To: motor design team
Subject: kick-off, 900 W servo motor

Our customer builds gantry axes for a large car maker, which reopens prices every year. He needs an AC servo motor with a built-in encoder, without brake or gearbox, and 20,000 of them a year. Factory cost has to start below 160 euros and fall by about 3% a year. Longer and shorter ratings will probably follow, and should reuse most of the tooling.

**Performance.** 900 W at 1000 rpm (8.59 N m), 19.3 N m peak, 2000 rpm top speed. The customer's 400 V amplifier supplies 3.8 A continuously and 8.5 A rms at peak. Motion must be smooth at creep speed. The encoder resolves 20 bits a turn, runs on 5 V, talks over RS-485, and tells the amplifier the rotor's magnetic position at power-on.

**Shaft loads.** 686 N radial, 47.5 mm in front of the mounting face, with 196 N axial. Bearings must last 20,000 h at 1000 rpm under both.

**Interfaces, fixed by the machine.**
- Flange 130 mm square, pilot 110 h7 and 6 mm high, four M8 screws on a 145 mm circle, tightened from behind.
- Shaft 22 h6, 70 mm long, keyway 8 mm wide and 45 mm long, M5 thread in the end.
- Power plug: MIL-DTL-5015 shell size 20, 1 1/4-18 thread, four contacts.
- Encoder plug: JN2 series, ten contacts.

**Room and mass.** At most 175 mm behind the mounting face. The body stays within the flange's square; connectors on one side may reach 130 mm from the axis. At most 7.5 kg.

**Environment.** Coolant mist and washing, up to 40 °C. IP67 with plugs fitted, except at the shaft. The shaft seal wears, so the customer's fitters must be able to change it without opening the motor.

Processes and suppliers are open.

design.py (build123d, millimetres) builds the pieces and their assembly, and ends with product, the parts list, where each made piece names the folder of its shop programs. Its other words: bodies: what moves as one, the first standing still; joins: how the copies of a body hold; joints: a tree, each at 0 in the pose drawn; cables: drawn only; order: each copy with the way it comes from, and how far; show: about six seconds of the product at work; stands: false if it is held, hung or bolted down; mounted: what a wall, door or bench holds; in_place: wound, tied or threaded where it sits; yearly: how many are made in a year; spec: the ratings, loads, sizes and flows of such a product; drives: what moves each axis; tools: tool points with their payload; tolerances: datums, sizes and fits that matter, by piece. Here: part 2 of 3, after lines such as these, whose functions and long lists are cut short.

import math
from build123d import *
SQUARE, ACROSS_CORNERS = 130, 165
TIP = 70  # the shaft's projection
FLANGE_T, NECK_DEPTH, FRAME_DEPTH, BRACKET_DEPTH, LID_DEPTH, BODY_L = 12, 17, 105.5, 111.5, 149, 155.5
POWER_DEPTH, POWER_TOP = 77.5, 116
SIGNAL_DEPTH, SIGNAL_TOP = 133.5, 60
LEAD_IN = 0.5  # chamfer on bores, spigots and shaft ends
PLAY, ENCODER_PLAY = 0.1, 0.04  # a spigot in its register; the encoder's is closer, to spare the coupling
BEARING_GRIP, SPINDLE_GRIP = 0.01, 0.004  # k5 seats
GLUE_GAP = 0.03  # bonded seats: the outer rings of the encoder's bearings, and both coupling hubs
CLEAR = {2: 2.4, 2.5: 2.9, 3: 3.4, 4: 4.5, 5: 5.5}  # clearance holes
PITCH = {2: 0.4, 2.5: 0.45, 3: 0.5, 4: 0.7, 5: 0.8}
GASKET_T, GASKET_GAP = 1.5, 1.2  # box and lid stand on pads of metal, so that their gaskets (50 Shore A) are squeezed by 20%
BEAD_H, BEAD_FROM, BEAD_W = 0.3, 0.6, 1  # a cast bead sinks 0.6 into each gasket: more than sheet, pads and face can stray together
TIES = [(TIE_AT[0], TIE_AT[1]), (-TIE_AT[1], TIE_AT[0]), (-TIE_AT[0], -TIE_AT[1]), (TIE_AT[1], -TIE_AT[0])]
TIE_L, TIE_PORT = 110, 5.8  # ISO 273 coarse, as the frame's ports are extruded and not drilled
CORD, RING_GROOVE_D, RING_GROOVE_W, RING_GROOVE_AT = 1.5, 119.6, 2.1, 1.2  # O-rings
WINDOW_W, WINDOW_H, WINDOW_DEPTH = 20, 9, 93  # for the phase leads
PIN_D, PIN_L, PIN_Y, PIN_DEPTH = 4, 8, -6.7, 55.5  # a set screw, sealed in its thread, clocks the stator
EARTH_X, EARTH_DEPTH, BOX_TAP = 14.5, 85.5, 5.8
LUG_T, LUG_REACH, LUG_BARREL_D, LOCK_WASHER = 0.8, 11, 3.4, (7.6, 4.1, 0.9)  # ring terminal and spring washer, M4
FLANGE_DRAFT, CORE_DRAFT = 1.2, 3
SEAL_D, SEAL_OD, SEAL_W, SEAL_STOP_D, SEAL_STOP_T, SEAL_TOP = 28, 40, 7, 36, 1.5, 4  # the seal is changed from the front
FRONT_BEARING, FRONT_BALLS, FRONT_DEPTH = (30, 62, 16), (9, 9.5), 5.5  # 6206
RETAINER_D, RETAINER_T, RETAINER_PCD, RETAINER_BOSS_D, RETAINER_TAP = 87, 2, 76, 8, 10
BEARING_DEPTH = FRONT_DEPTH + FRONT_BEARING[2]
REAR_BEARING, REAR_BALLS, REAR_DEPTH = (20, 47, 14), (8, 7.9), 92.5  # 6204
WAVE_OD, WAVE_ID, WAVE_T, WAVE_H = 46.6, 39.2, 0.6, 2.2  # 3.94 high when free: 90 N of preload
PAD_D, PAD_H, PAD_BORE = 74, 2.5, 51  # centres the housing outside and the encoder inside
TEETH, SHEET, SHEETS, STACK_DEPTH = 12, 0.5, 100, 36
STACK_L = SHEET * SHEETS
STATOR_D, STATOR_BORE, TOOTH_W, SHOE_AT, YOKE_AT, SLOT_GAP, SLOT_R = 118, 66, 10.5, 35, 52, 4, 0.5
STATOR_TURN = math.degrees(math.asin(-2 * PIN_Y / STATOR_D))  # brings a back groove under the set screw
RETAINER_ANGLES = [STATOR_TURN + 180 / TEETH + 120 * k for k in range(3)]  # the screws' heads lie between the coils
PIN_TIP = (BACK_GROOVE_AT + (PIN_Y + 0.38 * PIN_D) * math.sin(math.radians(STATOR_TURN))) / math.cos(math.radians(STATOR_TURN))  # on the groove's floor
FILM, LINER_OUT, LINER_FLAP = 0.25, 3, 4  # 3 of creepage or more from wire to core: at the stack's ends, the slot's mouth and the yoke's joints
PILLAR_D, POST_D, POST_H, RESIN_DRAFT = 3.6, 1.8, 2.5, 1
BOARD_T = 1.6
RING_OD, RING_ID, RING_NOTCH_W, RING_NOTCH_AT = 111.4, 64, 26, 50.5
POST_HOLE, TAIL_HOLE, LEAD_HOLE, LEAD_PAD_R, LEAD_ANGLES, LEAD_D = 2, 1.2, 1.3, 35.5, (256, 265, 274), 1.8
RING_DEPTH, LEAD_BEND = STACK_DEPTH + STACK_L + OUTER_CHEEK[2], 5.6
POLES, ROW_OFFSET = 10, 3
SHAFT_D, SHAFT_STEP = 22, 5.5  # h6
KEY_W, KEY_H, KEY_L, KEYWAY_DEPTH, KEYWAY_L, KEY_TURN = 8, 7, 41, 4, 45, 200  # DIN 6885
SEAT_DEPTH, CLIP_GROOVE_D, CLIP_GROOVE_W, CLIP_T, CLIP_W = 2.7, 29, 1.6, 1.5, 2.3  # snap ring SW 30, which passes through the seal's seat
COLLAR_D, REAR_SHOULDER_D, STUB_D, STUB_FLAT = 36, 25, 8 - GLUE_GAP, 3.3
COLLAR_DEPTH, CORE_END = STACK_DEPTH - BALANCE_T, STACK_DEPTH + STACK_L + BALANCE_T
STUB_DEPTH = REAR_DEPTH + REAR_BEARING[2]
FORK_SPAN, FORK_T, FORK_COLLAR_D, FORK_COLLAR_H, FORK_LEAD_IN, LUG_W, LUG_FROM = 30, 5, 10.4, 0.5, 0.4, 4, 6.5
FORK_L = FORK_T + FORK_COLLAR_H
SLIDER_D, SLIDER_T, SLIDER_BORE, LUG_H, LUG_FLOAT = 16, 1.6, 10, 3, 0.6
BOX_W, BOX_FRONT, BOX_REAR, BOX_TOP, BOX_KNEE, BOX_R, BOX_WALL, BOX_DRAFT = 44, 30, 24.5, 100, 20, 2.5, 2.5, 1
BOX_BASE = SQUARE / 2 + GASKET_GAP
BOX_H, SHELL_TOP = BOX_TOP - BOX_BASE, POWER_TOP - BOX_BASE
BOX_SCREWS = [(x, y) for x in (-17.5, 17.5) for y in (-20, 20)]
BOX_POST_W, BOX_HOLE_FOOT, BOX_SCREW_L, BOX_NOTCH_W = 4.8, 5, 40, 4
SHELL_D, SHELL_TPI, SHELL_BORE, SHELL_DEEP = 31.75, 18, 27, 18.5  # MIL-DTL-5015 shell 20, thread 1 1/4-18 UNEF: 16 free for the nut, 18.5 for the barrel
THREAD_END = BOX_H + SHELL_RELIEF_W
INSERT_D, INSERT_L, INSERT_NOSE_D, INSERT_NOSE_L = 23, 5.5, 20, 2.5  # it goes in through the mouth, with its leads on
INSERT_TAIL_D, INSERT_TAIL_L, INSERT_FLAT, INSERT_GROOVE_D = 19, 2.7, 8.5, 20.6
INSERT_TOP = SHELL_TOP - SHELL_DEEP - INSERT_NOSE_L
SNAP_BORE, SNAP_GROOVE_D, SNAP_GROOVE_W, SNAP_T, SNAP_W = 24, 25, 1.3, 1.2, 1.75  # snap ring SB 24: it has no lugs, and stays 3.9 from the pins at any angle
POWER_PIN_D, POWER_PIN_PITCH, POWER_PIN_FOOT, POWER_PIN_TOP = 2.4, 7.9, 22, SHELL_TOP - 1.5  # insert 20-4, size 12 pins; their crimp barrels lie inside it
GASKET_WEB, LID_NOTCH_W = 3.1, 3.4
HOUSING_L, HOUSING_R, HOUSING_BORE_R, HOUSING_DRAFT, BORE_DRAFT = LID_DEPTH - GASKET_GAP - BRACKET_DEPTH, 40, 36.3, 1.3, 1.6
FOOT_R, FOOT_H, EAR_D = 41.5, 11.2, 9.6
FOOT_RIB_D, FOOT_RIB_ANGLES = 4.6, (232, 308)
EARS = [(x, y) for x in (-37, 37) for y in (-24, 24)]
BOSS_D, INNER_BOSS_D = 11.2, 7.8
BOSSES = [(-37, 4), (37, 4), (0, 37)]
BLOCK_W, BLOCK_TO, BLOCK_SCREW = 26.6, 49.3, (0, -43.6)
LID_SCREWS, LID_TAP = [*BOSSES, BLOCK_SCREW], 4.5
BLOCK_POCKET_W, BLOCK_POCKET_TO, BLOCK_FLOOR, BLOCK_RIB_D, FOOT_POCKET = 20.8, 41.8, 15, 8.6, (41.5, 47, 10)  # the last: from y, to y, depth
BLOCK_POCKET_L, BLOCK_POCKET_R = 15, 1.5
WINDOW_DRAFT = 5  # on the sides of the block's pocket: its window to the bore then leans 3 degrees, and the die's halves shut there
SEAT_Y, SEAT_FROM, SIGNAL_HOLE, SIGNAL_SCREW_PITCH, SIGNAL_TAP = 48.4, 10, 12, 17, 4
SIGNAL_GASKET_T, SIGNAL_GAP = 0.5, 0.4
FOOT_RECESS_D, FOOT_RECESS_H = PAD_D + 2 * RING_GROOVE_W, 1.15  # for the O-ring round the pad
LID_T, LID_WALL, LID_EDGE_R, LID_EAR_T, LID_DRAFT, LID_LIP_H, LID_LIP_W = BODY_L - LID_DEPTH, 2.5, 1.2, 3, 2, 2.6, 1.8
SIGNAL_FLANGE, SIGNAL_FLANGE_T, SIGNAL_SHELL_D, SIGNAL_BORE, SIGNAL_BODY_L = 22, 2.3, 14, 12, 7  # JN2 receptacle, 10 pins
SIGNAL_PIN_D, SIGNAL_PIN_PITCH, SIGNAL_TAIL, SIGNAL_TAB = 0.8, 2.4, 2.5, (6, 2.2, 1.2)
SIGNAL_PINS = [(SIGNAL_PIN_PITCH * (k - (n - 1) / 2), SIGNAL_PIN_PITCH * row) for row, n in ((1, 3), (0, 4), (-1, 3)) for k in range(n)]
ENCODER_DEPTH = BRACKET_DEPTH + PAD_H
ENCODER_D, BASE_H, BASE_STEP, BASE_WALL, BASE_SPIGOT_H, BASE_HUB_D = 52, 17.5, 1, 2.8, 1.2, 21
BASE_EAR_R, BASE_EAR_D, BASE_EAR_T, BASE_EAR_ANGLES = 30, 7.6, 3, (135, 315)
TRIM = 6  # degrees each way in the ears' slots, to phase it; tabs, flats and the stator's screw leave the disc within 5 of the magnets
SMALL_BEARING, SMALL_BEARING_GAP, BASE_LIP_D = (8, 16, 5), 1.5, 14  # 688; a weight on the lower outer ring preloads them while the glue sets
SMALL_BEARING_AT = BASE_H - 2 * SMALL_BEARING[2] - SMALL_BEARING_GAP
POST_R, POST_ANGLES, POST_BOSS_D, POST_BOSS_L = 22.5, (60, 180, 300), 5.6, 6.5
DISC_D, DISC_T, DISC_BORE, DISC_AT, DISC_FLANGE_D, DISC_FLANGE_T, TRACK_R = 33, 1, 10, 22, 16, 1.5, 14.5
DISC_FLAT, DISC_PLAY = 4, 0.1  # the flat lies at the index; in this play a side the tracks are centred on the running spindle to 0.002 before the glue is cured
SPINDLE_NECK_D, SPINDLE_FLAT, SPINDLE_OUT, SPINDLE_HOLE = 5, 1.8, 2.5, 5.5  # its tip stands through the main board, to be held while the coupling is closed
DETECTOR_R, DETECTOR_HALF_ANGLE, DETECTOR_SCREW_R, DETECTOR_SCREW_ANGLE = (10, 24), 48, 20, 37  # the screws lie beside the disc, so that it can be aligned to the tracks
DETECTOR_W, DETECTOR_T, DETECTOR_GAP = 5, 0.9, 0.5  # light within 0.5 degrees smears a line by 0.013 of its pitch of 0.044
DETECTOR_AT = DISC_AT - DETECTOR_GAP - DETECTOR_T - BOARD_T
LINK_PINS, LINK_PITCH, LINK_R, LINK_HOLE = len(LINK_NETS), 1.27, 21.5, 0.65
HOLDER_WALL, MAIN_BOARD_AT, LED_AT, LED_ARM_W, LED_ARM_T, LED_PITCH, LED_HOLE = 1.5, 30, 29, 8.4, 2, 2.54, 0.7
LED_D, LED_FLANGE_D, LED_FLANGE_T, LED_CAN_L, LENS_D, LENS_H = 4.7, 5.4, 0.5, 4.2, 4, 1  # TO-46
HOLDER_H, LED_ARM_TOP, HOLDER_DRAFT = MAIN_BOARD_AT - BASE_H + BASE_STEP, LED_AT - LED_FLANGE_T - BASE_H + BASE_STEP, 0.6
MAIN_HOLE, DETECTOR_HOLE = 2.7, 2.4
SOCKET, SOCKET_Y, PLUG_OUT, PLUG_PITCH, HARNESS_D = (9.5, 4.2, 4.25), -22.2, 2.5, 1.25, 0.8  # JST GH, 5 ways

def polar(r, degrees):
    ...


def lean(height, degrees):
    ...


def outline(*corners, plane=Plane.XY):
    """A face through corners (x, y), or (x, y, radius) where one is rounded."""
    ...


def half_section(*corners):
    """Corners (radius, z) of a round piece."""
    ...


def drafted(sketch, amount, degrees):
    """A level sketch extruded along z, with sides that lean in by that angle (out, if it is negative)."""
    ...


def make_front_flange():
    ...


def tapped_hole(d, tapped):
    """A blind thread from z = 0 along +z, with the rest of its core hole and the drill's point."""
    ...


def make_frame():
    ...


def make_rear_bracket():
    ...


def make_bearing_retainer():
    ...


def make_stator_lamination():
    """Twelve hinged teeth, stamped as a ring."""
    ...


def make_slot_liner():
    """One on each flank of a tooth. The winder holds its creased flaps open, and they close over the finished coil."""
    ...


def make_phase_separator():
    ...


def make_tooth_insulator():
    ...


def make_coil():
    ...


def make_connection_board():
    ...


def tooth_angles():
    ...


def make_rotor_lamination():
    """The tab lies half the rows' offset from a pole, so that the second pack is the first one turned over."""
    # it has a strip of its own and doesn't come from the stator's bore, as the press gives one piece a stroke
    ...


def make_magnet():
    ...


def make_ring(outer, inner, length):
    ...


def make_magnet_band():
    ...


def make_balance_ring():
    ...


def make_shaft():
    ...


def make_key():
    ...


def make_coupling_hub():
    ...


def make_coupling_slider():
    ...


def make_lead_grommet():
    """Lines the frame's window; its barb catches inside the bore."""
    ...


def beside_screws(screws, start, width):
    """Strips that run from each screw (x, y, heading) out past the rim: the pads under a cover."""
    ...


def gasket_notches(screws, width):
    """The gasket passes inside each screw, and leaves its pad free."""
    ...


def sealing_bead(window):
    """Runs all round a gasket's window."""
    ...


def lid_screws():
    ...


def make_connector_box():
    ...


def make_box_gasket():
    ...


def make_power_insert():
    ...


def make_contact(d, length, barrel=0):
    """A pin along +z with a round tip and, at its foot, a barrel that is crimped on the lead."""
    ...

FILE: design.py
def housing_outline(inset=0):
    """Round, with three screw bosses and the block for the receptacle; the lid has it too."""
    with BuildSketch() as section:
        Circle(HOUSING_R - inset)
        with Locations(*BOSSES):
            Circle(BOSS_D / 2 - inset)
        Rectangle(BLOCK_W - 2 * inset, BLOCK_TO - inset, align=(Align.CENTER, Align.MAX))
        corners = [v for v in section.vertices() if v.Y < inset - BLOCK_TO + 0.01]
        roots = [v for v in section.vertices() if abs(math.hypot(v.X, v.Y) - HOUSING_R + inset) < 0.01 and abs(v.Y) > 0.01]
        fillet(roots, 1 + inset)
        fillet([section.vertices().sort_by_distance(tuple(v))[0] for v in corners], 2.5 - inset)
    return section.sketch


def housing_bore(inset=0):
    with BuildSketch() as bore:
        Circle(HOUSING_BORE_R - inset)
        with Locations(*BOSSES):
            Circle(INNER_BOSS_D / 2 + inset, mode=Mode.SUBTRACT)
    return bore.sketch


def block_pocket():
    with BuildSketch() as pocket:
        with Locations((0, -BLOCK_POCKET_TO)):
            RectangleRounded(BLOCK_POCKET_W, BLOCK_POCKET_L, BLOCK_POCKET_R, align=(Align.CENTER, Align.MIN))
        with Locations(BLOCK_SCREW):
            Circle(BLOCK_RIB_D / 2, mode=Mode.SUBTRACT)
    return pocket.sketch


def block_room():
    """The block's pocket, from the lid's face down to its floor, round the rib for the lid's screw."""
    top, deep = Plane((0, 0, HOUSING_L), z_dir=(0, 0, -1)), HOUSING_L - BLOCK_FLOOR
    with BuildPart() as room:
        with Locations((0, -BLOCK_POCKET_TO, HOUSING_L)):
            Box(BLOCK_POCKET_W, BLOCK_POCKET_L, deep, align=(Align.CENTER, Align.MIN, Align.MAX))
        draft(room.faces().filter_by(Plane.XZ), top, BORE_DRAFT)
        draft(room.faces().filter_by(Plane.YZ), top, WINDOW_DRAFT)
        fillet(room.edges().filter_by(lambda edge: edge.bounding_box().size.Z > 1), BLOCK_POCKET_R)
        with Locations((*BLOCK_SCREW, HOUSING_L)):
            Cone(BLOCK_RIB_D / 2 + lean(deep, BORE_DRAFT), BLOCK_RIB_D / 2, deep, align=(Align.CENTER, Align.CENTER, Align.MAX), mode=Mode.SUBTRACT)
    return room.part


def lid_window():
    with BuildSketch() as window:
        add([housing_bore(lean(HOUSING_L, BORE_DRAFT)), block_pocket()])
    return window.sketch


def signal_screws():
    return [(x * SIGNAL_SCREW_PITCH / 2, y * SIGNAL_SCREW_PITCH / 2) for x in (-1, 1) for y in (-1, 1)]


def housing_register_corners():
    return [(FOOT_RECESS_D / 2, 0), (FOOT_RECESS_D / 2, FOOT_RECESS_H), (PAD_D / 2 + 0.3, FOOT_RECESS_H), (PAD_D / 2, FOOT_RECESS_H + 0.3), (PAD_D / 2, PAD_H + LEAD_IN)]


def housing_casting():
    """Built from its foot at z = 0 toward the lid."""
    with BuildPart() as housing:
        add(drafted(housing_outline(), HOUSING_L, HOUSING_DRAFT))
        add(drafted(housing_foot(), FOOT_H, LID_DRAFT))
        root = HOUSING_R - lean(FOOT_H, HOUSING_DRAFT)
        fillet(housing.edges().filter_by(GeomType.CIRCLE).filter_by(lambda edge: abs(edge.radius - root) < 0.01), 0.6)
        add(drafted(housing_bore(), HOUSING_L, BORE_DRAFT), mode=Mode.SUBTRACT)
        # the block is cored out from both ends
        add(block_room(), mode=Mode.SUBTRACT)
        near, far, deep = FOOT_POCKET
        with BuildSketch(mode=Mode.PRIVATE) as pocket:
            with Locations((0, -far)):
                RectangleRounded(BLOCK_POCKET_W, far - near, BLOCK_POCKET_R, align=(Align.CENTER, Align.MIN))
        add(drafted(pocket.sketch, deep, CORE_DRAFT), mode=Mode.SUBTRACT)
    return housing.part


def make_encoder_housing():
    with BuildPart() as housing:
        add(housing_casting())
        revolve(half_section((0, 0), *housing_register_corners(), (0, PAD_H + LEAD_IN)), Axis.Z, mode=Mode.SUBTRACT)
        # the receptacle's seat
        with Locations((0, -SEAT_Y, SEAT_FROM)):
            Box(2 * BLOCK_W, BLOCK_W, HOUSING_L, align=(Align.CENTER, Align.MAX, Align.MIN), mode=Mode.SUBTRACT)
        with Locations(Plane((0, -SEAT_Y, SIGNAL_DEPTH - BRACKET_DEPTH), x_dir=(1, 0, 0), z_dir=(0, -1, 0))):
            Hole(SIGNAL_HOLE / 2, SEAT_Y - HOUSING_BORE_R + 4)
        with Locations(*[Location((x, -SEAT_Y, SIGNAL_DEPTH - BRACKET_DEPTH + y), (-90, 0, 0)) for x, y in signal_screws()]):
            add(tapped_hole(2, SIGNAL_TAP), mode=Mode.SUBTRACT)
        with Locations(*EARS):
            Hole(CLEAR[4] / 2)
        with Locations(*[Location((x, y, HOUSING_L), (180, 0, 0)) for x, y in LID_SCREWS]):
            add(tapped_hole(3, LID_TAP), mode=Mode.SUBTRACT)
    return housing.part


def housing_foot():
    with BuildSketch() as foot:
        Circle(FOOT_R)
        for x, y in EARS:
            with Locations((0.9 * x, 0.9 * y)):
                SlotCenterToCenter(0.2 * math.hypot(x, y), EAR_D, rotation=math.degrees(math.atan2(y, x)))
        fillet([v for v in foot.vertices() if abs(math.hypot(v.X, v.Y) - FOOT_R) < 0.01 and abs(v.Y) > 0.01], 1.5)
        with Locations(*[polar(FOOT_R - 0.5, angle) for angle in FOOT_RIB_ANGLES]):
            Circle(FOOT_RIB_D / 2)
    return foot.sketch


def make_encoder_lid():
    rim, bore, bead = lean(HOUSING_L, HOUSING_DRAFT), lean(HOUSING_L, BORE_DRAFT), sealing_bead(lid_window())
    with BuildPart() as hollow:
        add(drafted(housing_bore(bore + 0.25 + LID_LIP_W).moved(Location((0, 0, -LID_LIP_H))), LID_LIP_H + LID_T - LID_WALL, 5))
        fillet(hollow.edges().group_by(Axis.Z)[-1], 1)
    with BuildPart() as lid:
        add(drafted(housing_outline(rim), LID_T, LID_DRAFT))
        fillet(lid.edges().group_by(Axis.Z)[-1], LID_EDGE_R)
        # a lip centres it in the housing
        add(drafted(housing_bore(bore + 0.25), -LID_LIP_H, 2 * CORE_DRAFT))
        add(hollow.part, mode=Mode.SUBTRACT)
        # the screw heads lie in recesses that are open to the rim
        with BuildSketch(Plane.XY.offset(LID_EAR_T), mode=Mode.PRIVATE) as recesses:
            with Locations(*BOSSES):
                Circle(BOSS_D / 2)
            with Locations((BLOCK_SCREW[0], BLOCK_SCREW[1] - 3)):
                SlotCenterToCenter(6, 6.2, rotation=90)
        add(drafted(recesses.sketch, LID_T - LID_EAR_T, -2 * CORE_DRAFT), mode=Mode.SUBTRACT)
        with Locations(*LID_SCREWS):
            Cone(CLEAR[3] / 2 + 0.3, CLEAR[3] / 2, LID_EAR_T, align=(Align.CENTER, Align.CENTER, Align.MIN), mode=Mode.SUBTRACT)
        # bare pads stop the gasket's squeeze and earth the lid
        with BuildSketch():
            add(beside_screws(lid_screws(), CLEAR[3] / 2 + 0.4, LID_NOTCH_W - 0.4))
            add(housing_outline(rim + 0.1), mode=Mode.INTERSECT)
        extrude(amount=-GASKET_GAP)
        extrude(bead, amount=BEAD_H, dir=(0, 0, -1))
    return lid.part


def make_lid_gasket():
    with BuildPart() as gasket:
        extrude(housing_outline(lean(HOUSING_L, HOUSING_DRAFT)), amount=GASKET_T)
        extrude(lid_window(), amount=GASKET_T, mode=Mode.SUBTRACT)
        extrude(gasket_notches(lid_screws(), LID_NOTCH_W), amount=GASKET_T, mode=Mode.SUBTRACT)
    return gasket.part


def make_encoder_receptacle():
    top = SIGNAL_TOP - SEAT_Y - SIGNAL_GAP
    with BuildPart() as receptacle:
        with BuildSketch():
            RectangleRounded(SIGNAL_FLANGE, SIGNAL_FLANGE, 2.5)
            with Locations(*signal_screws()):
                Circle(CLEAR[2] / 2, mode=Mode.SUBTRACT)
        extrude(amount=SIGNAL_FLANGE_T)
        body, shell, bore = SIGNAL_HOLE / 2 - 0.2, SIGNAL_SHELL_D / 2, SIGNAL_BORE / 2
        revolve(half_section((0, -SIGNAL_BODY_L), (body, -SIGNAL_BODY_L), (body, 0), (shell + 0.5, 0), (shell + 0.5, top - 5.5), (shell - 0.3, top - 5), (shell - 0.3, top - 3.5), (shell, top - 3.2),
                             (shell, top - 0.4), (shell - 0.4, top), (bore, top), (bore, top - 7), (0, top - 7)), Axis.Z)
        with Locations((0, -bore, top - 7)):
            Box(1.5, 1.4, 6, align=(Align.CENTER, Align.CENTER, Align.MIN))  # polarising key
        with Locations((0, -SIGNAL_FLANGE / 2, SIGNAL_FLANGE_T)):
            Box(*SIGNAL_TAB, align=(Align.CENTER, Align.MIN, Align.MIN))  # marks the key's side
        with Locations(*SIGNAL_PINS):
            Hole(SIGNAL_PIN_D / 2)
    return receptacle.part


def make_receptacle_gasket():
    with BuildPart() as gasket:
        with BuildSketch():
            RectangleRounded(SIGNAL_FLANGE + 1, SIGNAL_FLANGE + 1, 2.5)
            Circle(SIGNAL_HOLE / 2, mode=Mode.SUBTRACT)
            with Locations(*signal_screws()):
                Circle(CLEAR[2] / 2, mode=Mode.SUBTRACT)
        extrude(amount=SIGNAL_GASKET_T)
    return gasket.part


def detector_screws():
    return [polar(DETECTOR_SCREW_R, side * DETECTOR_SCREW_ANGLE) for side in (-1, 1)]


def board_screws():
    return [polar(POST_R, angle) for angle in POST_ANGLES]


def link_pins():
    return [(LINK_R, LINK_PITCH * (k - (LINK_PINS - 1) / 2)) for k in range(LINK_PINS)]


def led_leads():
    return [(TRACK_R, side * LED_PITCH / 2) for side in (-1, 1)]


def base_bore_corners():
    seat = (SMALL_BEARING[1] + GLUE_GAP) / 2
    return [(seat + 0.3, SMALL_BEARING_AT), (seat, SMALL_BEARING_AT + 0.3), (seat, BASE_H), (BASE_LIP_D / 2, BASE_H), (BASE_LIP_D / 2, BASE_H + BASE_STEP)]


def base_casting():
    r, spigot, step, roof = ENCODER_D / 2, (PAD_BORE - ENCODER_PLAY) / 2, BASE_H - BASE_STEP, BASE_H - BASE_WALL
    pilot, hub, skirt = r - HOLDER_WALL - 0.1, BASE_HUB_D / 2, r - BASE_WALL
    tip, half = BASE_EAR_R + BASE_EAR_D / 2, lean(BASE_EAR_R, TRIM) + BASE_EAR_D / 2
    with BuildPart() as base:
        revolve(half_section((0, SMALL_BEARING_AT), (hub, SMALL_BEARING_AT), (hub + 0.5, roof, 1), (skirt - lean(roof, CORE_DRAFT), roof, 1), (skirt, -BASE_SPIGOT_H), (spigot - 0.3, -BASE_SPIGOT_H),
                             (spigot, 0.3 - BASE_SPIGOT_H), (spigot, 0), (r + lean(step, HOUSING_DRAFT), 0), (r, step), (pilot, step), (pilot - 0.1, BASE_H), (DETECTOR_R[0] - 0.5, BASE_H),
                             (DETECTOR_R[0] - 0.7, BASE_H + BASE_STEP), (0, BASE_H + BASE_STEP)), Axis.Z)
        with BuildSketch(mode=Mode.PRIVATE) as ears:
            with PolarLocations(0, len(BASE_EAR_ANGLES), BASE_EAR_ANGLES[0]):
                add(outline((skirt + 0.5, -half), (tip, -half, BASE_EAR_D / 2), (tip, half, BASE_EAR_D / 2), (skirt + 0.5, half)))
            for angle in BASE_EAR_ANGLES:
                SlotArc(Edge.make_circle(BASE_EAR_R, start_angle=angle - TRIM, end_angle=angle + TRIM), CLEAR[3], mode=Mode.SUBTRACT)
        add(drafted(ears.sketch, BASE_EAR_T, CORE_DRAFT))
        with Locations(*[(x, y, roof + 1) for x, y in board_screws()]):
            Cone(POST_BOSS_D / 2 - 0.1, POST_BOSS_D / 2 + 0.3, POST_BOSS_L - BASE_WALL + 1, align=(Align.CENTER, Align.CENTER, Align.MAX))
        with Locations(*[(x, y, BASE_H) for x, y in detector_screws()]):
            Cone(2.6, 2.4, DETECTOR_AT - BASE_H, align=(Align.CENTER, Align.CENTER, Align.MIN))
    return base.part


def make_encoder_base():
    with BuildPart() as base:
        add(base_casting())
        revolve(half_section((0, SMALL_BEARING_AT), *base_bore_corners(), (0, BASE_H + BASE_STEP)), Axis.Z, mode=Mode.SUBTRACT)
        with Locations(*[(x, y, BASE_H) for x, y in board_screws()]):
            Hole(2.5 / 2, POST_BOSS_L)
        with Locations(*detector_screws()):
            Hole(2 / 2)
    return base.part


def spindle_bearing_corners():
    """From the coupling's end to the disc's flange."""
    stub, seat, end, flange = STUB_D / 2, (SMALL_BEARING[0] + SPINDLE_GRIP) / 2, SMALL_BEARING_AT - FORK_L, DISC_AT - DISC_FLANGE_T
    return [(stub - LEAD_IN, end), (stub, end + LEAD_IN), (stub, SMALL_BEARING_AT), (seat, SMALL_BEARING_AT), (seat, BASE_H), (FORK_COLLAR_D / 2, BASE_H), (FORK_COLLAR_D / 2, flange), (DISC_FLANGE_D / 2, flange)]


def spindle_disc_corners():
    """From the disc's flange to the tip."""
    pilot, neck, shoulder, tip = DISC_BORE / 2 - DISC_PLAY, SPINDLE_NECK_D / 2, DISC_AT + DISC_T + 1, MAIN_BOARD_AT + BOARD_T + SPINDLE_OUT
    return [(DISC_FLANGE_D / 2, DISC_AT), (pilot, DISC_AT), (pilot, shoulder - LEAD_IN), (pilot - LEAD_IN, shoulder), (neck, shoulder), (neck, tip - LEAD_IN), (neck - LEAD_IN, tip)]


def spindle_flats():
    """For hub, disc and tip, all facing one way: distance from the axis, from z, to z."""
    shoulder, tip = spindle_disc_corners()[3][1], spindle_disc_corners()[-1][1]
    return [(STUB_FLAT, SMALL_BEARING_AT - FORK_L, SMALL_BEARING_AT), (DISC_FLAT - DISC_PLAY, DISC_AT, shoulder), (SPINDLE_FLAT, tip - SPINDLE_OUT, tip)]


def make_encoder_shaft():
    corners = [*spindle_bearing_corners(), *spindle_disc_corners()]
    with BuildPart() as shaft:
        revolve(half_section((0, corners[0][1]), *corners, (0, corners[-1][1])), Axis.Z)
        for flat, start, end in spindle_flats():
            with Locations((flat, 0, start)):
                Box(DISC_BORE, DISC_BORE, end - start, align=(Align.MIN, Align.CENTER, Align.MIN), mode=Mode.SUBTRACT)
    return shaft.part


def make_code_disc():
    """Its tracks face the detector."""
    with BuildPart() as disc:
        with BuildSketch():
            Circle(DISC_D / 2)
            Circle(DISC_BORE / 2, mode=Mode.SUBTRACT)
            with Locations((DISC_FLAT, 0)):
                Rectangle(DISC_BORE / 2, DISC_BORE, align=(Align.MIN, Align.CENTER))
        extrude(amount=DISC_T)
    return disc.part


def make_detector():
    with BuildPart() as chip:
        Box(DETECTOR_W, DETECTOR_W, DETECTOR_T, align=(Align.CENTER, Align.CENTER, Align.MIN))
    return chip.part


def make_led_holder():
    """The dust ring round the disc; it carries the main board and, on a bridge, the LED."""
    r, height, arm, slope = ENCODER_D / 2, HOLDER_H, LED_ARM_TOP, lean(HOLDER_H, HOLDER_DRAFT)
    with BuildPart() as holder:
        revolve(half_section((r - HOLDER_WALL, 0), (r, 0), (r - slope, height), (r - HOLDER_WALL - slope, height)), Axis.Z)
        with BuildSketch(Plane.XY.offset(height), mode=Mode.PRIVATE) as posts:
            with PolarLocations(POST_R + POST_BOSS_D / 2, len(POST_ANGLES), POST_ANGLES[0]):
                SlotCenterToCenter(POST_BOSS_D, POST_BOSS_D)
            Circle(r - HOLDER_WALL / 2, mode=Mode.INTERSECT)
        add(drafted(posts.sketch, BASE_STEP - height, HOLDER_DRAFT))
        with BuildSketch(Plane.XY.offset(arm), mode=Mode.PRIVATE) as bracket:
            with Locations((TRACK_R, 0)):
                Rectangle(LED_ARM_W, ENCODER_D)
            Circle(r - HOLDER_WALL / 2, mode=Mode.INTERSECT)
        add(drafted(bracket.sketch, -LED_ARM_T, RESIN_DRAFT))
        with Locations(*[(x, y, BASE_STEP) for x, y in board_screws()]):
            Cone(CLEAR[2.5] / 2 + slope, CLEAR[2.5] / 2, height - BASE_STEP, align=(Align.CENTER, Align.CENTER, Align.MIN), mode=Mode.SUBTRACT)
        with Locations((TRACK_R, 0, arm)):
            Cone(LED_D / 2 + 0.1, LED_D / 2 + 0.05, LED_ARM_T, align=(Align.CENTER, Align.CENTER, Align.MAX), mode=Mode.SUBTRACT)
    return holder.part


def make_detector_board():
    inner, outer = DETECTOR_R
    with BuildPart() as board:
        with BuildSketch() as sector:
            Polygon((0, 0), polar(2 * outer, -DETECTOR_HALF_ANGLE), polar(2 * outer, DETECTOR_HALF_ANGLE), align=None)
            Circle(outer, mode=Mode.INTERSECT)
            Circle(inner, mode=Mode.SUBTRACT)
            fillet(sector.vertices().filter_by(lambda v: abs(v.Y) > 1), 1)
            with Locations(*detector_screws()):
                Circle(DETECTOR_HOLE / 2, mode=Mode.SUBTRACT)
            with Locations(*link_pins()):
                Circle(LINK_HOLE / 2, mode=Mode.SUBTRACT)
        extrude(amount=BOARD_T)
    return board.part


def make_main_board():
    with BuildPart() as board:
        with BuildSketch():
            Circle(ENCODER_D / 2)
            for holes, d in ((board_screws(), MAIN_HOLE), (link_pins(), LINK_HOLE), (led_leads(), LED_HOLE), ([(0, 0)], SPINDLE_HOLE)):
                with Locations(*holes):
                    Circle(d / 2, mode=Mode.SUBTRACT)
        extrude(amount=BOARD_T)
    return board.part


def make_board_link():
    height = MAIN_BOARD_AT - DETECTOR_AT - BOARD_T
    with BuildPart() as link:
        with Locations((0, 0, 0), (0, 0, height - 1.5)):
            Box(2.1, LINK_PINS * LINK_PITCH, 1.5, align=(Align.CENTER, Align.CENTER, Align.MIN))
        with Locations((0, 0, -BOARD_T - 0.3)), GridLocations(0, LINK_PITCH, 1, LINK_PINS):
            Box(0.4, 0.4, height + 2 * BOARD_T + 1, align=(Align.CENTER, Align.CENTER, Align.MIN))
    return link.part


def make_led():
    """A point source at the focus of the lens that closes its can."""
    with BuildPart() as led:
        with BuildSketch(Plane.XZ):
            with BuildLine():
                Polyline((0, LED_CAN_L + LENS_H), (0, 0), (LED_FLANGE_D / 2, 0), (LED_FLANGE_D / 2, LED_FLANGE_T), (LED_D / 2, LED_FLANGE_T), (LED_D / 2, LED_CAN_L), (LENS_D / 2, LED_CAN_L))
                TangentArc((0, LED_CAN_L + LENS_H), (LENS_D / 2, LED_CAN_L), tangent=(1, 0))
            make_face()
        revolve(axis=Axis.Z)
        with GridLocations(LED_PITCH, 0, 2, 1):
            Cylinder(0.22, 4, align=(Align.CENTER, Align.CENTER, Align.MAX))
    return led.part


def make_board_socket():
    w, deep, high = SOCKET
    with BuildPart() as socket:
        Box(w, deep, high, align=(Align.CENTER, Align.CENTER, Align.MIN))
        with Locations((0, -1, high / 2)):
            Box(w - 2, deep, high - 1.4, mode=Mode.SUBTRACT)
            with Locations((2, 0, high / 2 - 0.7)):
                Box(1, deep, 0.6, mode=Mode.SUBTRACT)  # keyway
    return socket.part


def make_harness_plug():
    w, deep, high = SOCKET
    with BuildPart() as plug:
        with Locations((0, deep / 2 - 1, high / 2)):
            Box(w - 2, deep - 1 + PLUG_OUT, high - 1.4, align=(Align.CENTER, Align.MAX, Align.CENTER))
            with Locations((2, 0, high / 2 - 0.7)):
                Box(0.9, deep - 1 + PLUG_OUT, 0.5, align=(Align.CENTER, Align.MAX, Align.CENTER))  # key
    return plug.part


def race_d(bore, outside):
    return bore + 0.32 * (outside - bore)


def make_inner_ring(bore, outside, width):
    return make_ring(race_d(bore, outside), bore, width)


def make_outer_ring(bore, outside, width):
    """With its balls, cage and seals."""
    with BuildPart() as ring:
        add(make_ring(outside, race_d(bore, outside) + 0.5, width))
        chamfer(ring.edges().filter_by(GeomType.CIRCLE).group_by(SortBy.RADIUS)[-1], 0.3)
    return ring.part


def make_inner_race(bore, outside, width, count, ball):
    """With the balls and their cage."""
    pitch = (bore + outside) / 4
    with BuildPart() as ring:
        add(make_ring(2 * pitch - 0.62 * ball, bore, width))
        with Locations((0, 0, width / 2)), PolarLocations(pitch, count):
            Sphere(ball / 2)
        with Locations((0, 0, width / 2 - 0.6)):
            add(make_ring(2 * pitch + 0.3 * ball, 2 * pitch - 0.3 * ball, 1.2))
    return ring.part


def make_outer_race(bore, outside, width, ball):
    """With both seals."""
    pitch = (bore + outside) / 4
    with BuildPart() as ring:
        add(make_ring(outside, 2 * pitch + 0.62 * ball, width))
        chamfer(ring.edges().filter_by(GeomType.CIRCLE).group_by(SortBy.RADIUS)[-1], 0.5)
        with Locations((0, 0, width / 2)):
            Torus(pitch, ball / 2 + 0.03, mode=Mode.SUBTRACT)
        with Locations((0, 0, 0.5), (0, 0, width - 1.5)):
            add(make_ring(2 * pitch + ball, 2 * pitch - 0.62 * ball + 0.4, 1))
    return ring.part


def make_shaft_seal():
    r, h, w = SEAL_D / 2, (SEAL_OD - SEAL_D) / 2, SEAL_W
    case = [(0.93, 0), (1, 0.1), (1, 0.9), (0.93, 1), (0.76, 1), (0.72, 0.95), (0.72, 0.28)]
    lip = [(0.3, 0.28), (0.25, 0.42), (0.3, 0.56), (0.3, 0.76), (0.36, 0.8), (0.36, 0.88), (0.3, 0.95), (0.23, 0.95), (0, 0.72), (0.205, 0.28), (0.22, 0)]
    with BuildPart() as seal:
        revolve(half_section(*[(r + a * h, b * w) for a, b in case], *[(r + a * w, b * w) for a, b in lip]), Axis.Z)
        with Locations((0, 0, 0.66 * w)):
            Torus(r + 0.34 * w, 0.07 * w)  # garter spring
    return seal.part


def make_o_ring(bore):
    with BuildPart() as ring:
        Torus((bore + CORD) / 2, CORD / 2)
    return ring.part


def make_wave_washer():
    wave, turns = (WAVE_H - WAVE_T) / 2, range(0, 360, 10)
    rims = [Edge.make_spline([(*polar(d / 2, a), wave + wave * math.cos(math.radians(3 * a))) for a in turns], periodic=True) for d in (WAVE_ID, WAVE_OD)]
    with BuildPart() as washer:
        extrude(Face.make_surface_from_curves(*rims), amount=WAVE_T, dir=(0, 0, 1))
    return washer.part


def make_snap_ring(outer, inner, thickness):
    """Of even section, without lugs."""
    with BuildPart() as ring:
        add(make_ring(outer, inner, thickness))
        Box(inner / 6, outer, thickness, align=(Align.CENTER, Align.MAX, Align.MIN), mode=Mode.SUBTRACT)
    return ring.part


def make_set_screw(d, length):
    """ISO 4026"""
    with BuildPart() as screw:
        revolve(half_section((0, -length), (0.38 * d, -length), (d / 2, 0.12 * d - length), (d / 2, 0), (0, 0)), Axis.Z)
        with BuildSketch():
            RegularPolygon(d / 4, 6, major_radius=False)
        extrude(amount=-0.6 * d, mode=Mode.SUBTRACT)
    return screw.part


def make_button_screw(d, length):
    """ISO 7380"""
    head, high = 1.9 * d, 0.55 * d
    with BuildPart() as screw:
        revolve(half_section((0, -length), (0.38 * d, -length), (d / 2, 0.12 * d - length), (d / 2, 0), (head / 2, 0), (head / 2, 0.15 * high), (0.45 * head, 0.4 * high), (0.2 * head, high), (0, high)), Axis.Z)
        with BuildSketch(Plane.XY.offset(high)):
            RegularPolygon(0.31 * d, 6, major_radius=False)
        extrude(amount=-0.6 * high, mode=Mode.SUBTRACT)
    return screw.part


def make_lock_washer():
    """DIN 127, pressed flat."""
    with BuildPart() as washer:
        add(make_ring(*LOCK_WASHER))
        Box(LOCK_WASHER[0], 0.5, LOCK_WASHER[2], align=(Align.MAX, Align.CENTER, Align.MIN), mode=Mode.SUBTRACT)
    return washer.part


def make_earth_lug():
    with BuildPart() as lug:
        with BuildSketch():
            Circle(4)
            Rectangle(LUG_REACH - 4, LUG_BARREL_D - 0.4, align=(Align.MIN, Align.CENTER))
            Circle(4.3 / 2, mode=Mode.SUBTRACT)
        extrude(amount=LUG_T)
        with BuildSketch(Plane.YZ.offset(LUG_REACH)):
            with Locations((0, LUG_BARREL_D / 2 + 0.05)):
                Circle(LUG_BARREL_D / 2)
                Circle(LEAD_D / 2, mode=Mode.SUBTRACT)
        extrude(amount=-5)
    return lug.part


def make_cap_screw(d, length):
    """ISO 4762"""
    head, key = {4: (7, 3), 5: (8.5, 4)}[d]
    with BuildPart() as screw:
        revolve(half_section((0, -length), (0.38 * d, -length), (d / 2, 0.12 * d - length), (d / 2, 0), (head / 2, 0), (head / 2, 0.9 * d), (0.45 * head, d), (0, d)), Axis.Z)
        with BuildSketch(Plane.XY.offset(d)):
            RegularPolygon(key / 2, 6, major_radius=False)
        extrude(amount=-0.55 * d, mode=Mode.SUBTRACT)
    return screw.part


def make_pan_screw(d, length):
    """ISO 7045"""
    head, high = {2: (4, 1.6), 2.5: (5, 2.1), 3: (5.6, 2.4)}[d]
    with BuildPart() as screw:
        revolve(half_section((0, -length), (0.38 * d, -length), (d / 2, 0.12 * d - length), (d / 2, 0), (head / 2, 0), (head / 2, high, 0.55 * high), (0, high)), Axis.Z)
        with BuildSketch(Plane.XY.offset(high)):
            Rectangle(0.55 * head, 0.13 * head)
            Rectangle(0.13 * head, 0.55 * head)
        extrude(amount=-0.6 * high, mode=Mode.SUBTRACT)
    return screw.part


# ---- Places. The motor stands on its lid, shaft up, connectors toward -y.
def at_depth(depth, x=0, y=0, turn=0):
    return Location((x, y, BODY_L - depth), (0, 0, turn))


def from_rear(depth, x=0, y=0, turn=0):
    """For pieces whose +z points away from the shaft's tip."""
    return Location((x, y, BODY_L - depth)) * Rot(0, 180, 0) * Rot(0, 0, turn)


def on_side(reach, depth, x=0):
    """For pieces whose +z points out of the connector side."""
    return Location((x, -reach, BODY_L - depth), (90, 0, 0))


def in_encoder(height, x=0, y=0, turn=0):
    return from_rear(ENCODER_DEPTH) * Location((x, y, height), (0, 0, turn))


STACK_END, STACK_MIDDLE = STACK_DEPTH + STACK_L, STACK_DEPTH + STACK_L / 2
SPINDLE_TURN = 180 - KEY_TURN - 90  # the second coupling hub lies across the first
POWER_PINS = [(x * POWER_PIN_PITCH / 2, y * POWER_PIN_PITCH / 2) for x, y in ((-1, -1), (-1, 1), (1, 1), (1, -1))]  # A, B, C, D: clockwise from the shell's key

if __name__ == "__main__":
    stator_sheet, rotor_sheet, insulator, liner, separator, coil = make_stator_lamination(), make_rotor_lamination(), make_tooth_insulator(), make_slot_liner(), make_phase_separator(), make_coil()
    magnet, balance_ring, o_ring, coupling_hub = make_magnet(), make_balance_ring(), make_o_ring(RING_GROOVE_D - 0.1), make_coupling_hub()
    small_inner, small_outer = make_inner_ring(*SMALL_BEARING), make_outer_ring(*SMALL_BEARING)
    tie_bolt, retainer_screw, housing_screw, earth_screw = make_cap_screw(5, TIE_L), make_button_screw(4, 10), make_cap_screw(4, 16), make_cap_screw(4, 6)
    box_screw, short_screw, board_screw, signal_screw, detector_screw = make_pan_screw(3, BOX_SCREW_L), make_pan_screw(3, 8), make_pan_screw(2.5, 20), make_pan_screw(2, 6), make_pan_screw(2, 5)
    power_pin = make_contact(POWER_PIN_D, POWER_PIN_TOP - POWER_PIN_FOOT, 4)
    signal_pin = make_contact(SIGNAL_PIN_D, SIGNAL_TOP - SEAT_Y + SIGNAL_BODY_L + SIGNAL_TAIL - 2.5)
    ring_seat, signal_face = RING_GROOVE_AT + RING_GROOVE_W / 2, SEAT_Y + SIGNAL_GAP
    assembly = Compound(children=[
        at_depth(0) * make_front_flange(),  # Front flange-1
        at_depth(NECK_DEPTH) * make_frame(),  # Frame-1
        at_depth(FRAME_DEPTH) * make_rear_bracket(),  # Rear bracket-1
        *[from_rear(BRACKET_DEPTH, x, y) * tie_bolt for x, y in TIES],  # Tie bolt
        *[at_depth(depth) * o_ring for depth in (NECK_DEPTH + ring_seat, FRAME_DEPTH - ring_seat)],  # O-ring
        at_depth(SEAL_W - SEAL_TOP) * make_shaft_seal(),  # Shaft seal-1
        at_depth(BEARING_DEPTH + RETAINER_T, turn=RETAINER_ANGLES[0]) * make_bearing_retainer(),  # Bearing retainer-1
        *[from_rear(BEARING_DEPTH + RETAINER_T, *polar(RETAINER_PCD / 2, a)) * retainer_screw for a in RETAINER_ANGLES],  # Retainer screw
        at_depth(BEARING_DEPTH) * make_outer_race(*FRONT_BEARING, FRONT_BALLS[1]),  # Front bearing outer-1
        at_depth(BEARING_DEPTH) * make_inner_race(*FRONT_BEARING, *FRONT_BALLS),  # Front bearing inner-1
        at_depth(STUB_DEPTH) * make_outer_race(*REAR_BEARING, REAR_BALLS[1]),  # Rear bearing outer-1
        at_depth(STUB_DEPTH) * make_inner_race(*REAR_BEARING, *REAR_BALLS),  # Rear bearing inner-1
        at_depth(STUB_DEPTH + WAVE_H) * make_wave_washer(),  # Wave washer-1
        *[at_depth(STACK_DEPTH + SHEET * (k + 1), turn=STATOR_TURN) * stator_sheet for k in range(SHEETS)],  # Stator lamination
        *[at_depth(STACK_MIDDLE, turn=a) * Rot(flip, 0, 0) * liner for flip in (0, 180) for a in tooth_angles()],  # Slot liner
        *[at_depth(STACK_DEPTH, turn=a) * insulator for a in tooth_angles()],  # Tooth insulator
        *[at_depth(STACK_END, turn=a) * Rot(180, 0, 0) * insulator for a in tooth_angles()],  # Tooth insulator
        *[at_depth(STACK_MIDDLE, turn=a) * coil for a in tooth_angles()],  # Coil
        *[at_depth(STACK_MIDDLE, turn=a + 180 / TEETH) * Location(((SHOE_AT + YOKE_AT) / 2 + 1.5, FILM / 2, 0), (90, 0, 0)) * separator for a in tooth_angles()],  # Phase separator
        at_depth(RING_DEPTH + BOARD_T) * make_connection_board(),  # Connection board-1
        Location((-PIN_TIP - PIN_L, PIN_Y, BODY_L - PIN_DEPTH), (0, -90, 0)) * make_set_screw(PIN_D, PIN_L),  # Stator screw-1
        on_side(SQUARE / 2, WINDOW_DEPTH) * make_lead_grommet(),  # Lead grommet-1
        at_depth(0, turn=KEY_TURN) * make_shaft(),  # Shaft-1
        at_depth(KEY_L / 2 - TIP, *polar(SHAFT_D / 2 - KEYWAY_DEPTH, KEY_TURN), KEY_TURN) * make_key(),  # Key-1
        at_depth(FRONT_DEPTH) * make_snap_ring(CLIP_GROOVE_D + 2 * CLIP_W, CLIP_GROOVE_D, CLIP_T),  # Shaft circlip-1
        *[at_depth(depth, turn=KEY_TURN) * balance_ring for depth in (STACK_DEPTH, CORE_END)],  # Balance ring
        *[at_depth(STACK_DEPTH + SHEET * (k + 1), turn=KEY_TURN) * rotor_sheet for k in range(SHEETS // 2)],  # Rotor lamination
        *[at_depth(STACK_MIDDLE + SHEET * k, turn=KEY_TURN) * Rot(180, 0, 0) * rotor_sheet for k in range(SHEETS // 2)],  # Rotor lamination
        *[at_depth(depth, turn=KEY_TURN + side * ROW_OFFSET / 2 + k * 360 / POLES) * magnet for depth, side in ((STACK_MIDDLE, 1), (STACK_END, -1)) for k in range(POLES)],  # Magnet
        at_depth(STACK_END) * make_magnet_band(),  # Magnet band-1
        at_depth(STUB_DEPTH + FORK_L, turn=KEY_TURN) * coupling_hub,  # Coupling hub-1
        at_depth(STUB_DEPTH + FORK_L + (ENCODER_DEPTH + SMALL_BEARING_AT - 2 * FORK_L - STUB_DEPTH + SLIDER_T) / 2, turn=KEY_TURN) * make_coupling_slider(),  # Coupling slider-1
        in_encoder(SMALL_BEARING_AT - FORK_L, turn=SPINDLE_TURN) * coupling_hub,  # Coupling hub-2
        in_encoder(0) * make_encoder_base(),  # Encoder base-1
        *[in_encoder(BASE_EAR_T, *polar(BASE_EAR_R, a)) * short_screw for a in BASE_EAR_ANGLES],  # Encoder screw
        *[in_encoder(SMALL_BEARING_AT + k * (SMALL_BEARING[2] + SMALL_BEARING_GAP)) * small_outer for k in range(2)],  # Encoder bearing outer
        *[in_encoder(SMALL_BEARING_AT + k * (SMALL_BEARING[2] + SMALL_BEARING_GAP)) * small_inner for k in range(2)],  # Encoder bearing inner
        in_encoder(0, turn=SPINDLE_TURN) * make_encoder_shaft(),  # Encoder shaft-1
        in_encoder(DISC_AT, turn=SPINDLE_TURN) * make_code_disc(),  # Code disc-1
        in_encoder(DETECTOR_AT) * make_detector_board(),  # Detector board-1
        in_encoder(DETECTOR_AT + BOARD_T, TRACK_R) * make_detector(),  # Detector-1
        *[in_encoder(DETECTOR_AT + BOARD_T, x, y) * detector_screw for x, y in detector_screws()],  # Detector screw
        in_encoder(DETECTOR_AT + BOARD_T, LINK_R) * make_board_link(),  # Board link-1
        in_encoder(BASE_H - BASE_STEP) * make_led_holder(),  # LED holder-1
        in_encoder(LED_AT, TRACK_R, turn=90) * Rot(180, 0, 0) * make_led(),  # LED-1
        in_encoder(MAIN_BOARD_AT) * make_main_board(),  # Main board-1
        *[in_encoder(MAIN_BOARD_AT + BOARD_T, x, y) * board_screw for x, y in board_screws()],  # Board screw
        in_encoder(MAIN_BOARD_AT + BOARD_T, 0, SOCKET_Y) * make_board_socket(),  # Board socket-1
        in_encoder(MAIN_BOARD_AT + BOARD_T, 0, SOCKET_Y) * make_harness_plug(),  # Harness plug-1
        at_depth(BRACKET_DEPTH + FOOT_RECESS_H / 2) * make_o_ring(PAD_D),  # Housing O-ring-1
        from_rear(BRACKET_DEPTH) * make_encoder_housing(),  # Encoder housing-1
        *[from_rear(BRACKET_DEPTH + FOOT_H, x, y) * housing_screw for x, y in EARS],  # Housing screw
        from_rear(LID_DEPTH - GASKET_GAP) * make_lid_gasket(),  # Lid gasket-1
        from_rear(LID_DEPTH) * make_encoder_lid(),  # Encoder lid-1
        *[from_rear(LID_DEPTH + LID_EAR_T, x, y) * short_screw for x, y in LID_SCREWS],  # Lid screw
        on_side(SEAT_Y, SIGNAL_DEPTH) * make_receptacle_gasket(),  # Receptacle gasket-1
        on_side(signal_face, SIGNAL_DEPTH) * make_encoder_receptacle(),  # Encoder receptacle-1
        *[on_side(signal_face - SIGNAL_BODY_L - SIGNAL_TAIL, SIGNAL_DEPTH - y, x) * signal_pin for x, y in SIGNAL_PINS],  # Encoder pin
        *[on_side(signal_face + SIGNAL_FLANGE_T, SIGNAL_DEPTH - y, x) * signal_screw for x, y in signal_screws()],  # Receptacle screw
        on_side(SQUARE / 2, EARTH_DEPTH, EARTH_X) * Rot(0, 0, 90) * make_earth_lug(),  # Earth lug-1
        on_side(SQUARE / 2 + LUG_T, EARTH_DEPTH, EARTH_X) * make_lock_washer(),  # Earth washer-1
        on_side(SQUARE / 2 + LUG_T + LOCK_WASHER[2], EARTH_DEPTH, EARTH_X) * earth_screw,  # Earth screw-1
        on_side(SQUARE / 2, POWER_DEPTH) * make_box_gasket(),  # Box gasket-1
        on_side(BOX_BASE, POWER_DEPTH) * make_connector_box(),  # Connector box-1
        *[on_side(BOX_TOP, POWER_DEPTH - y, x) * box_screw for x, y in BOX_SCREWS],  # Box screw
        on_side(BOX_BASE + INSERT_TOP, POWER_DEPTH) * make_power_insert(),  # Power insert-1
        *[on_side(BOX_BASE + POWER_PIN_FOOT, POWER_DEPTH - y, x) * power_pin for x, y in POWER_PINS],  # Power pin
        on_side(BOX_BASE + INSERT_TOP - INSERT_L / 2, POWER_DEPTH) * make_o_ring(INSERT_GROOVE_D - 0.1),  # Insert O-ring-1
        on_side(BOX_BASE + INSERT_TOP, POWER_DEPTH) * make_snap_ring(SNAP_GROOVE_D, SNAP_GROOVE_D - 2 * SNAP_W, SNAP_T),  # Insert circlip-1
    ])


def copies(name, count):
    return [f"{name}-{k + 1}" for k in range(count)]


def made(folder, material, finish, **more):
    return {"folder": folder, "material": material, "finish": finish, **more}


def bought(name, material, finish, grams, **more):
    return {"bought": name, "material": material, "finish": finish, "grams": grams, **more}


def screw(name, finish="blackened steel"):
    return {"bought": name, "finish": finish}


def put(names, way, travel, **more):
    return {"put": [names] if isinstance(names, str) else names, "from": way, "travel": travel, **more}


def fits(band, d, *heights):
    """The band of a diameter about the piece's axis."""
    return {"features": [{"at": [*polar(d / 2, 100), z], "size": band} for z in heights]}


def point(depth, x=0, y=0):
    return [x, y, BODY_L - depth]


FRONT, REAR, SIDE, INWARD = [0, 0, 1], [0, 0, -1], [0, -1, 0], [0, 1, 0]
PAINT = "#29292b paint"
POWER_INSERT, SIGNAL_RECEPTACLE = "sealed contact insert MIL-DTL-5015 20-4P with four size 12 crimp pins, 500 V, 23 A", "panel receptacle JN2 with ten size 22 pins, 3 A, IP67"
stator_sheets, rotor_sheets, magnets = copies("Stator lamination", SHEETS), copies("Rotor lamination", SHEETS), copies("Magnet", 2 * POLES)
liners, insulators, coils, separators = copies("Slot liner", 2 * TEETH), copies("Tooth insulator", 2 * TEETH), copies("Coil", TEETH), copies("Phase separator", TEETH)
packs = [stator_sheets, rotor_sheets[:SHEETS // 2], rotor_sheets[SHEETS // 2:]]


def stacked(name, sheets, way):
    """The die does this in its blanking station, and gives out a whole pack, cut to height."""
    return {"group": name, "steps": [{"put": sheets[:1]}, *[put(sheet, way, 2) for sheet in sheets[1:]]]}


def in_box(x, y, z):
    return point(POWER_DEPTH - y, x, -BOX_BASE - z)


def cable(d, finish, way):
    return {"d": d, "finish": finish, "through": [["frame", at, heading] for at, heading in way]}


def loop_to_pin(lanes, turn_at, low, pin, slant):
    """A loop under the insert, long enough for the crimped pin to be clicked in outside the shell; it rises into the pin at a slant from the outer lanes."""
    high = POWER_PIN_FOOT - LEAD_BEND
    r, (dx, dy) = (high - low) / 2, polar(1, 90 - slant)
    return [(in_box(lanes[0], turn_at, low), FRONT), (in_box(sum(lanes) / 2, turn_at + r, low + r), [(lanes[1] - lanes[0]) / 2 / r, -1, 0]), (in_box(lanes[1], turn_at, high), REAR),
            (in_box(pin[0] + LEAD_BEND * dx, pin[1] + LEAD_BEND * dy, high), [-dx, 0, -dy]), (in_box(*pin, POWER_PIN_FOOT), SIDE)]


def phase_lead(angle, pin, colour, lane, turn_at, slant):
    """From its pad on the connection board, over the board's notch and through the grommet into the box."""
    (x, y), face, (across, down) = polar(LEAD_PAD_R, angle), RING_DEPTH + BOARD_T + LEAD_D / 2, polar(1, 60)
    slot_x, edge, drop, low = 0.75 * x, 0.2 - RING_NOTCH_AT, LEAD_BEND * (1 - across), POWER_PIN_FOOT - 3 * LEAD_BEND
    depth = face + 1 - 2 * drop
    way = [(point(face, x, y), SIDE), (point(face + 1, slot_x, edge), SIDE), (point(depth + drop, slot_x, edge - LEAD_BEND * down), [0, -across, down]),
           (point(depth, slot_x, edge - 2 * LEAD_BEND * down), SIDE), (in_box(slot_x, POWER_DEPTH - depth, low - LEAD_BEND), SIDE), (in_box(slot_x, POWER_DEPTH - depth + LEAD_BEND, low), FRONT)]
    return cable(LEAD_D, colour + " rubber", [*way, *loop_to_pin((slot_x, lane), turn_at, low, pin, slant)])


def earth_lead():
    """From the barrel of the lug on the frame to pin D."""
    barrel, low = POWER_DEPTH - EARTH_DEPTH + LUG_REACH, LUG_BARREL_D / 2 - GASKET_GAP
    return cable(LEAD_D, "green rubber", [(in_box(EARTH_X, barrel, low), FRONT), *loop_to_pin((10.5, 9), 15, low, POWER_PINS[3], 40)])


def harness_wire(way, pin, lane, colour):
    """From a way of the plug on the main board to the tail of a receptacle pin; midway each has a lane (x, distance from the plug) of its own."""
    x, level = (way - 2) * PLUG_PITCH, ENCODER_DEPTH + MAIN_BOARD_AT + BOARD_T + SOCKET[2] / 2
    tail, back, depth = SEAT_Y + SIGNAL_GAP - SIGNAL_BODY_L - SIGNAL_TAIL, SOCKET_Y - SOCKET[1] / 2 - PLUG_OUT, SIGNAL_DEPTH - pin[1]
    middle = point(level - (level - depth) * lane[1] / (tail + back), lane[0], back - lane[1])
    return cable(HARNESS_D, colour + " plastic", [(point(level, x, back), SIDE), (middle, FRONT), (point(depth, pin[0], -tail), SIDE)])


product = {
    "name": "AC servo motor, 900 W, 130 mm flange",
    "yearly": 20000,
    "pieces": {
        "Front flange": made("front_flange", "aluminium A380", PAINT),
        "Frame": made("frame", "aluminium 6063-T6", PAINT),
        "Rear bracket": made("rear_bracket", "aluminium A380", PAINT),
        "Connector box": made("connector_box", "aluminium A380", "#3a3a3d paint", threads=[{"male": True, "d": SHELL_D, "pitch": round(25.4 / SHELL_TPI, 3), "from": [0, 0, SHELL_TOP], "to": [0, 0, THREAD_END]}]),
        "Encoder housing": made("encoder_housing", "aluminium A380", PAINT),
        "Encoder lid": made("encoder_lid", "aluminium A380", PAINT),
        "Shaft": made("shaft", "steel C45", "bright steel"),
        "Bearing retainer": made("bearing_retainer", "structural steel S355", "zinc steel"),
        "Stator lamination": made("stator_lamination", "electrical steel M400-50A", "steel"),
        "Rotor lamination": made("rotor_lamination", "electrical steel M400-50A", "steel"),
        "Balance ring": made("balance_ring", "stainless steel 304", "stainless steel"),
        "Tooth insulator": made("tooth_insulator", "PPS-GF40", "#b9a27a plastic"),
        "Slot liner": made("slot_liner", "PET", "white plastic", flexible=True),
        "Phase separator": made("phase_separator", "PET", "white plastic", flexible=True),
        "Connection board": made("connection_board", "FR4", "green plastic"),
        "Coupling hub": made("coupling_hub", "sintered steel", "blackened steel"),
        "Coupling slider": made("coupling_slider", "PA6-GF30", "white plastic", flexible=True),  # only its four leaves bend
        "Encoder base": made("encoder_base", "aluminium A380", "aluminium"),
        "Encoder shaft": made("encoder_shaft", "stainless steel 303", "stainless steel"),
        "LED holder": made("led_holder", "PC V0", "black plastic"),
        "Detector board": made("detector_board", "FR4", "green plastic"),
        "Main board": made("main_board", "FR4", "green plastic"),
        "Box gasket": made("box_gasket", "rubber NBR", "black rubber"),
        "Lid gasket": made("lid_gasket", "rubber NBR", "black rubber"),
        "Lead grommet": made("lead_grommet", "silicone", "black rubber"),
        "Coil": bought("enamelled copper wire 0.8, class H, 98 turns wound on the tooth", "copper", "copper", 65),
        "Magnet": bought("NdFeB arc magnet N48SH, 25 x 16 x 4, crowned, nickel-plated", "neodymium magnet", "nickel", 10),
        "Magnet band": bought("glass-fibre banding tape with epoxy, 0.25 thick", "glass fibre", "#d8cf9a plastic", 4.6),
        "Key": bought("square-ended parallel key DIN6885 8 x 7 x 41 with M3 jacking hole, steel C45", "steel C45", "bright steel", 17.5),
        "Front bearing outer": bought("ball bearing 6206-2RS, 30 x 62 x 16", "bearing steel", "bright steel", 105),
        "Front bearing inner": bought("ball bearing 6206-2RS, 30 x 62 x 16", "bearing steel", "bright steel", 95),
        "Rear bearing outer": bought("ball bearing 6204-2RS, 20 x 47 x 14", "bearing steel", "bright steel", 59),
        "Rear bearing inner": bought("ball bearing 6204-2RS, 20 x 47 x 14", "bearing steel", "bright steel", 47),
        "Encoder bearing outer": {"bought": "BEARING 688"},
        "Encoder bearing inner": {"bought": "BEARING 688"},
        "Wave washer": bought("wave spring washer for bearing 6204, 46.6 x 39.2 x 0.6, 90 N", "spring steel", "bright steel", 2.3, flexible=True),
        "Shaft circlip": bought("shaft snap ring SW 30, section 2.3 x 1.5, groove 29 x 1.6", "spring steel", "blackened spring steel", 2.5, flexible=True),
        "Insert circlip": bought("bore snap ring SB 24, section 1.75 x 1.2, groove 25 x 1.3", "stainless spring steel 301", "stainless steel", 1.1, flexible=True),
        "Shaft seal": bought("rotary shaft seal 28 x 40 x 7, type A, nbr", "rubber", "black rubber", 9.9),
        "O-ring": {"bought": "ORING 119.5x1.5", "material": "rubber NBR", "finish": "black rubber"},
        "Housing O-ring": {"bought": "ORING 74x1.5", "material": "rubber NBR", "finish": "black rubber"},
        "Insert O-ring": {"bought": "ORING 20.5x1.5", "material": "rubber NBR", "finish": "black rubber"},
        # the earth screw has its spring washer; all others have a dry locking patch, which doesn't craze polycarbonate
        "Stator screw": screw("ISO4026 M4x8", "zinc steel"),
        "Tie bolt": screw("ISO4762 M5x110"),
        "Retainer screw": screw("ISO7380 M4x10"),
        "Housing screw": screw("ISO4762 M4x16"),
        "Earth screw": screw("ISO4762 M4x6", "zinc steel"),
        "Box screw": bought("pan head screw JIS B 1111, cross recess, M3 x 40", "steel", "#55555a steel", 2.5, threads=[{"male": True, "d": 3, "pitch": PITCH[3], "from": [0, 0, 0], "to": [0, 0, -BOX_SCREW_L]}]),
        "Lid screw": screw("ISO7045 M3x8"),
        "Encoder screw": screw("ISO7045 M3x8", "zinc steel"),
        "Board screw": screw("ISO7045 M2.5x20", "zinc steel"),
        "Receptacle screw": screw("ISO7045 M2x6", "#55555a steel"),
        "Detector screw": screw("ISO7045 M2x5", "zinc steel"),
        "Earth washer": bought("spring lock washer M4, DIN 127 B, 4.1 x 7.6 x 0.9", "spring steel", "zinc steel", 0.2),
        "Earth lug": bought("bare ring terminal 1.5 mm2, M4", "copper, tinned", "tin", 0.6),
        "Power insert": bought(POWER_INSERT, "PBT", "black plastic", 6),
        "Power pin": bought(POWER_INSERT, "brass", "silver", 1),
        "Encoder receptacle": bought(SIGNAL_RECEPTACLE, "PBT", "#3a3a3d plastic", 4),
        "Encoder pin": bought(SIGNAL_RECEPTACLE, "brass", "gold", 0.1),
        "Receptacle gasket": bought("flange gasket for JN2 receptacle, 0.5 thick, nbr", "rubber NBR", "black rubber", 0.2),
        "Code disc": bought("code disc 33 x 10 x 1 with a flat at its index, chromium on glass, 2048 lines and three pole tracks", "glass", "clear", 2),
        "Detector": bought("phased-array encoder sensor iC-PT3348 type with its reticle on the chip, 2048 lines, optoQFN32 5 x 5, 5 V, 120 C", "glass and epoxy", "clear", 0.1),
        "LED": bought("blue point-source LED with collimating lens, TO-46, beam 4 across within 0.5 degrees, 20 mA, 125 C", "steel and glass", "clear", 0.3),
        "Board link": bought("board stacking pin header 1x11, 1.27 mm pitch, 9.4 mm", "brass and nylon", "black plastic", 0.3),
        "Board socket": bought("JST GH header SM05B-GHS-TB, 5 ways, 1 A", "nylon", "white plastic", 0.2),
        "Harness plug": bought("JST GH housing GHR-05V-S with contacts, 5 ways, 1 A", "nylon", "white plastic", 0.1),
    },
    "bodies": {
        "frame": ["Front flange-1"],
        "rotor": ["Shaft-1", "Key-1", "Shaft circlip-1", "Front bearing inner-1", "Rear bearing inner-1", *copies("Balance ring", 2), *rotor_sheets, *magnets, "Magnet band-1",
                  *copies("Coupling hub", 2), "Coupling slider-1", "Encoder shaft-1", *copies("Encoder bearing inner", 2), "Code disc-1"],
    },
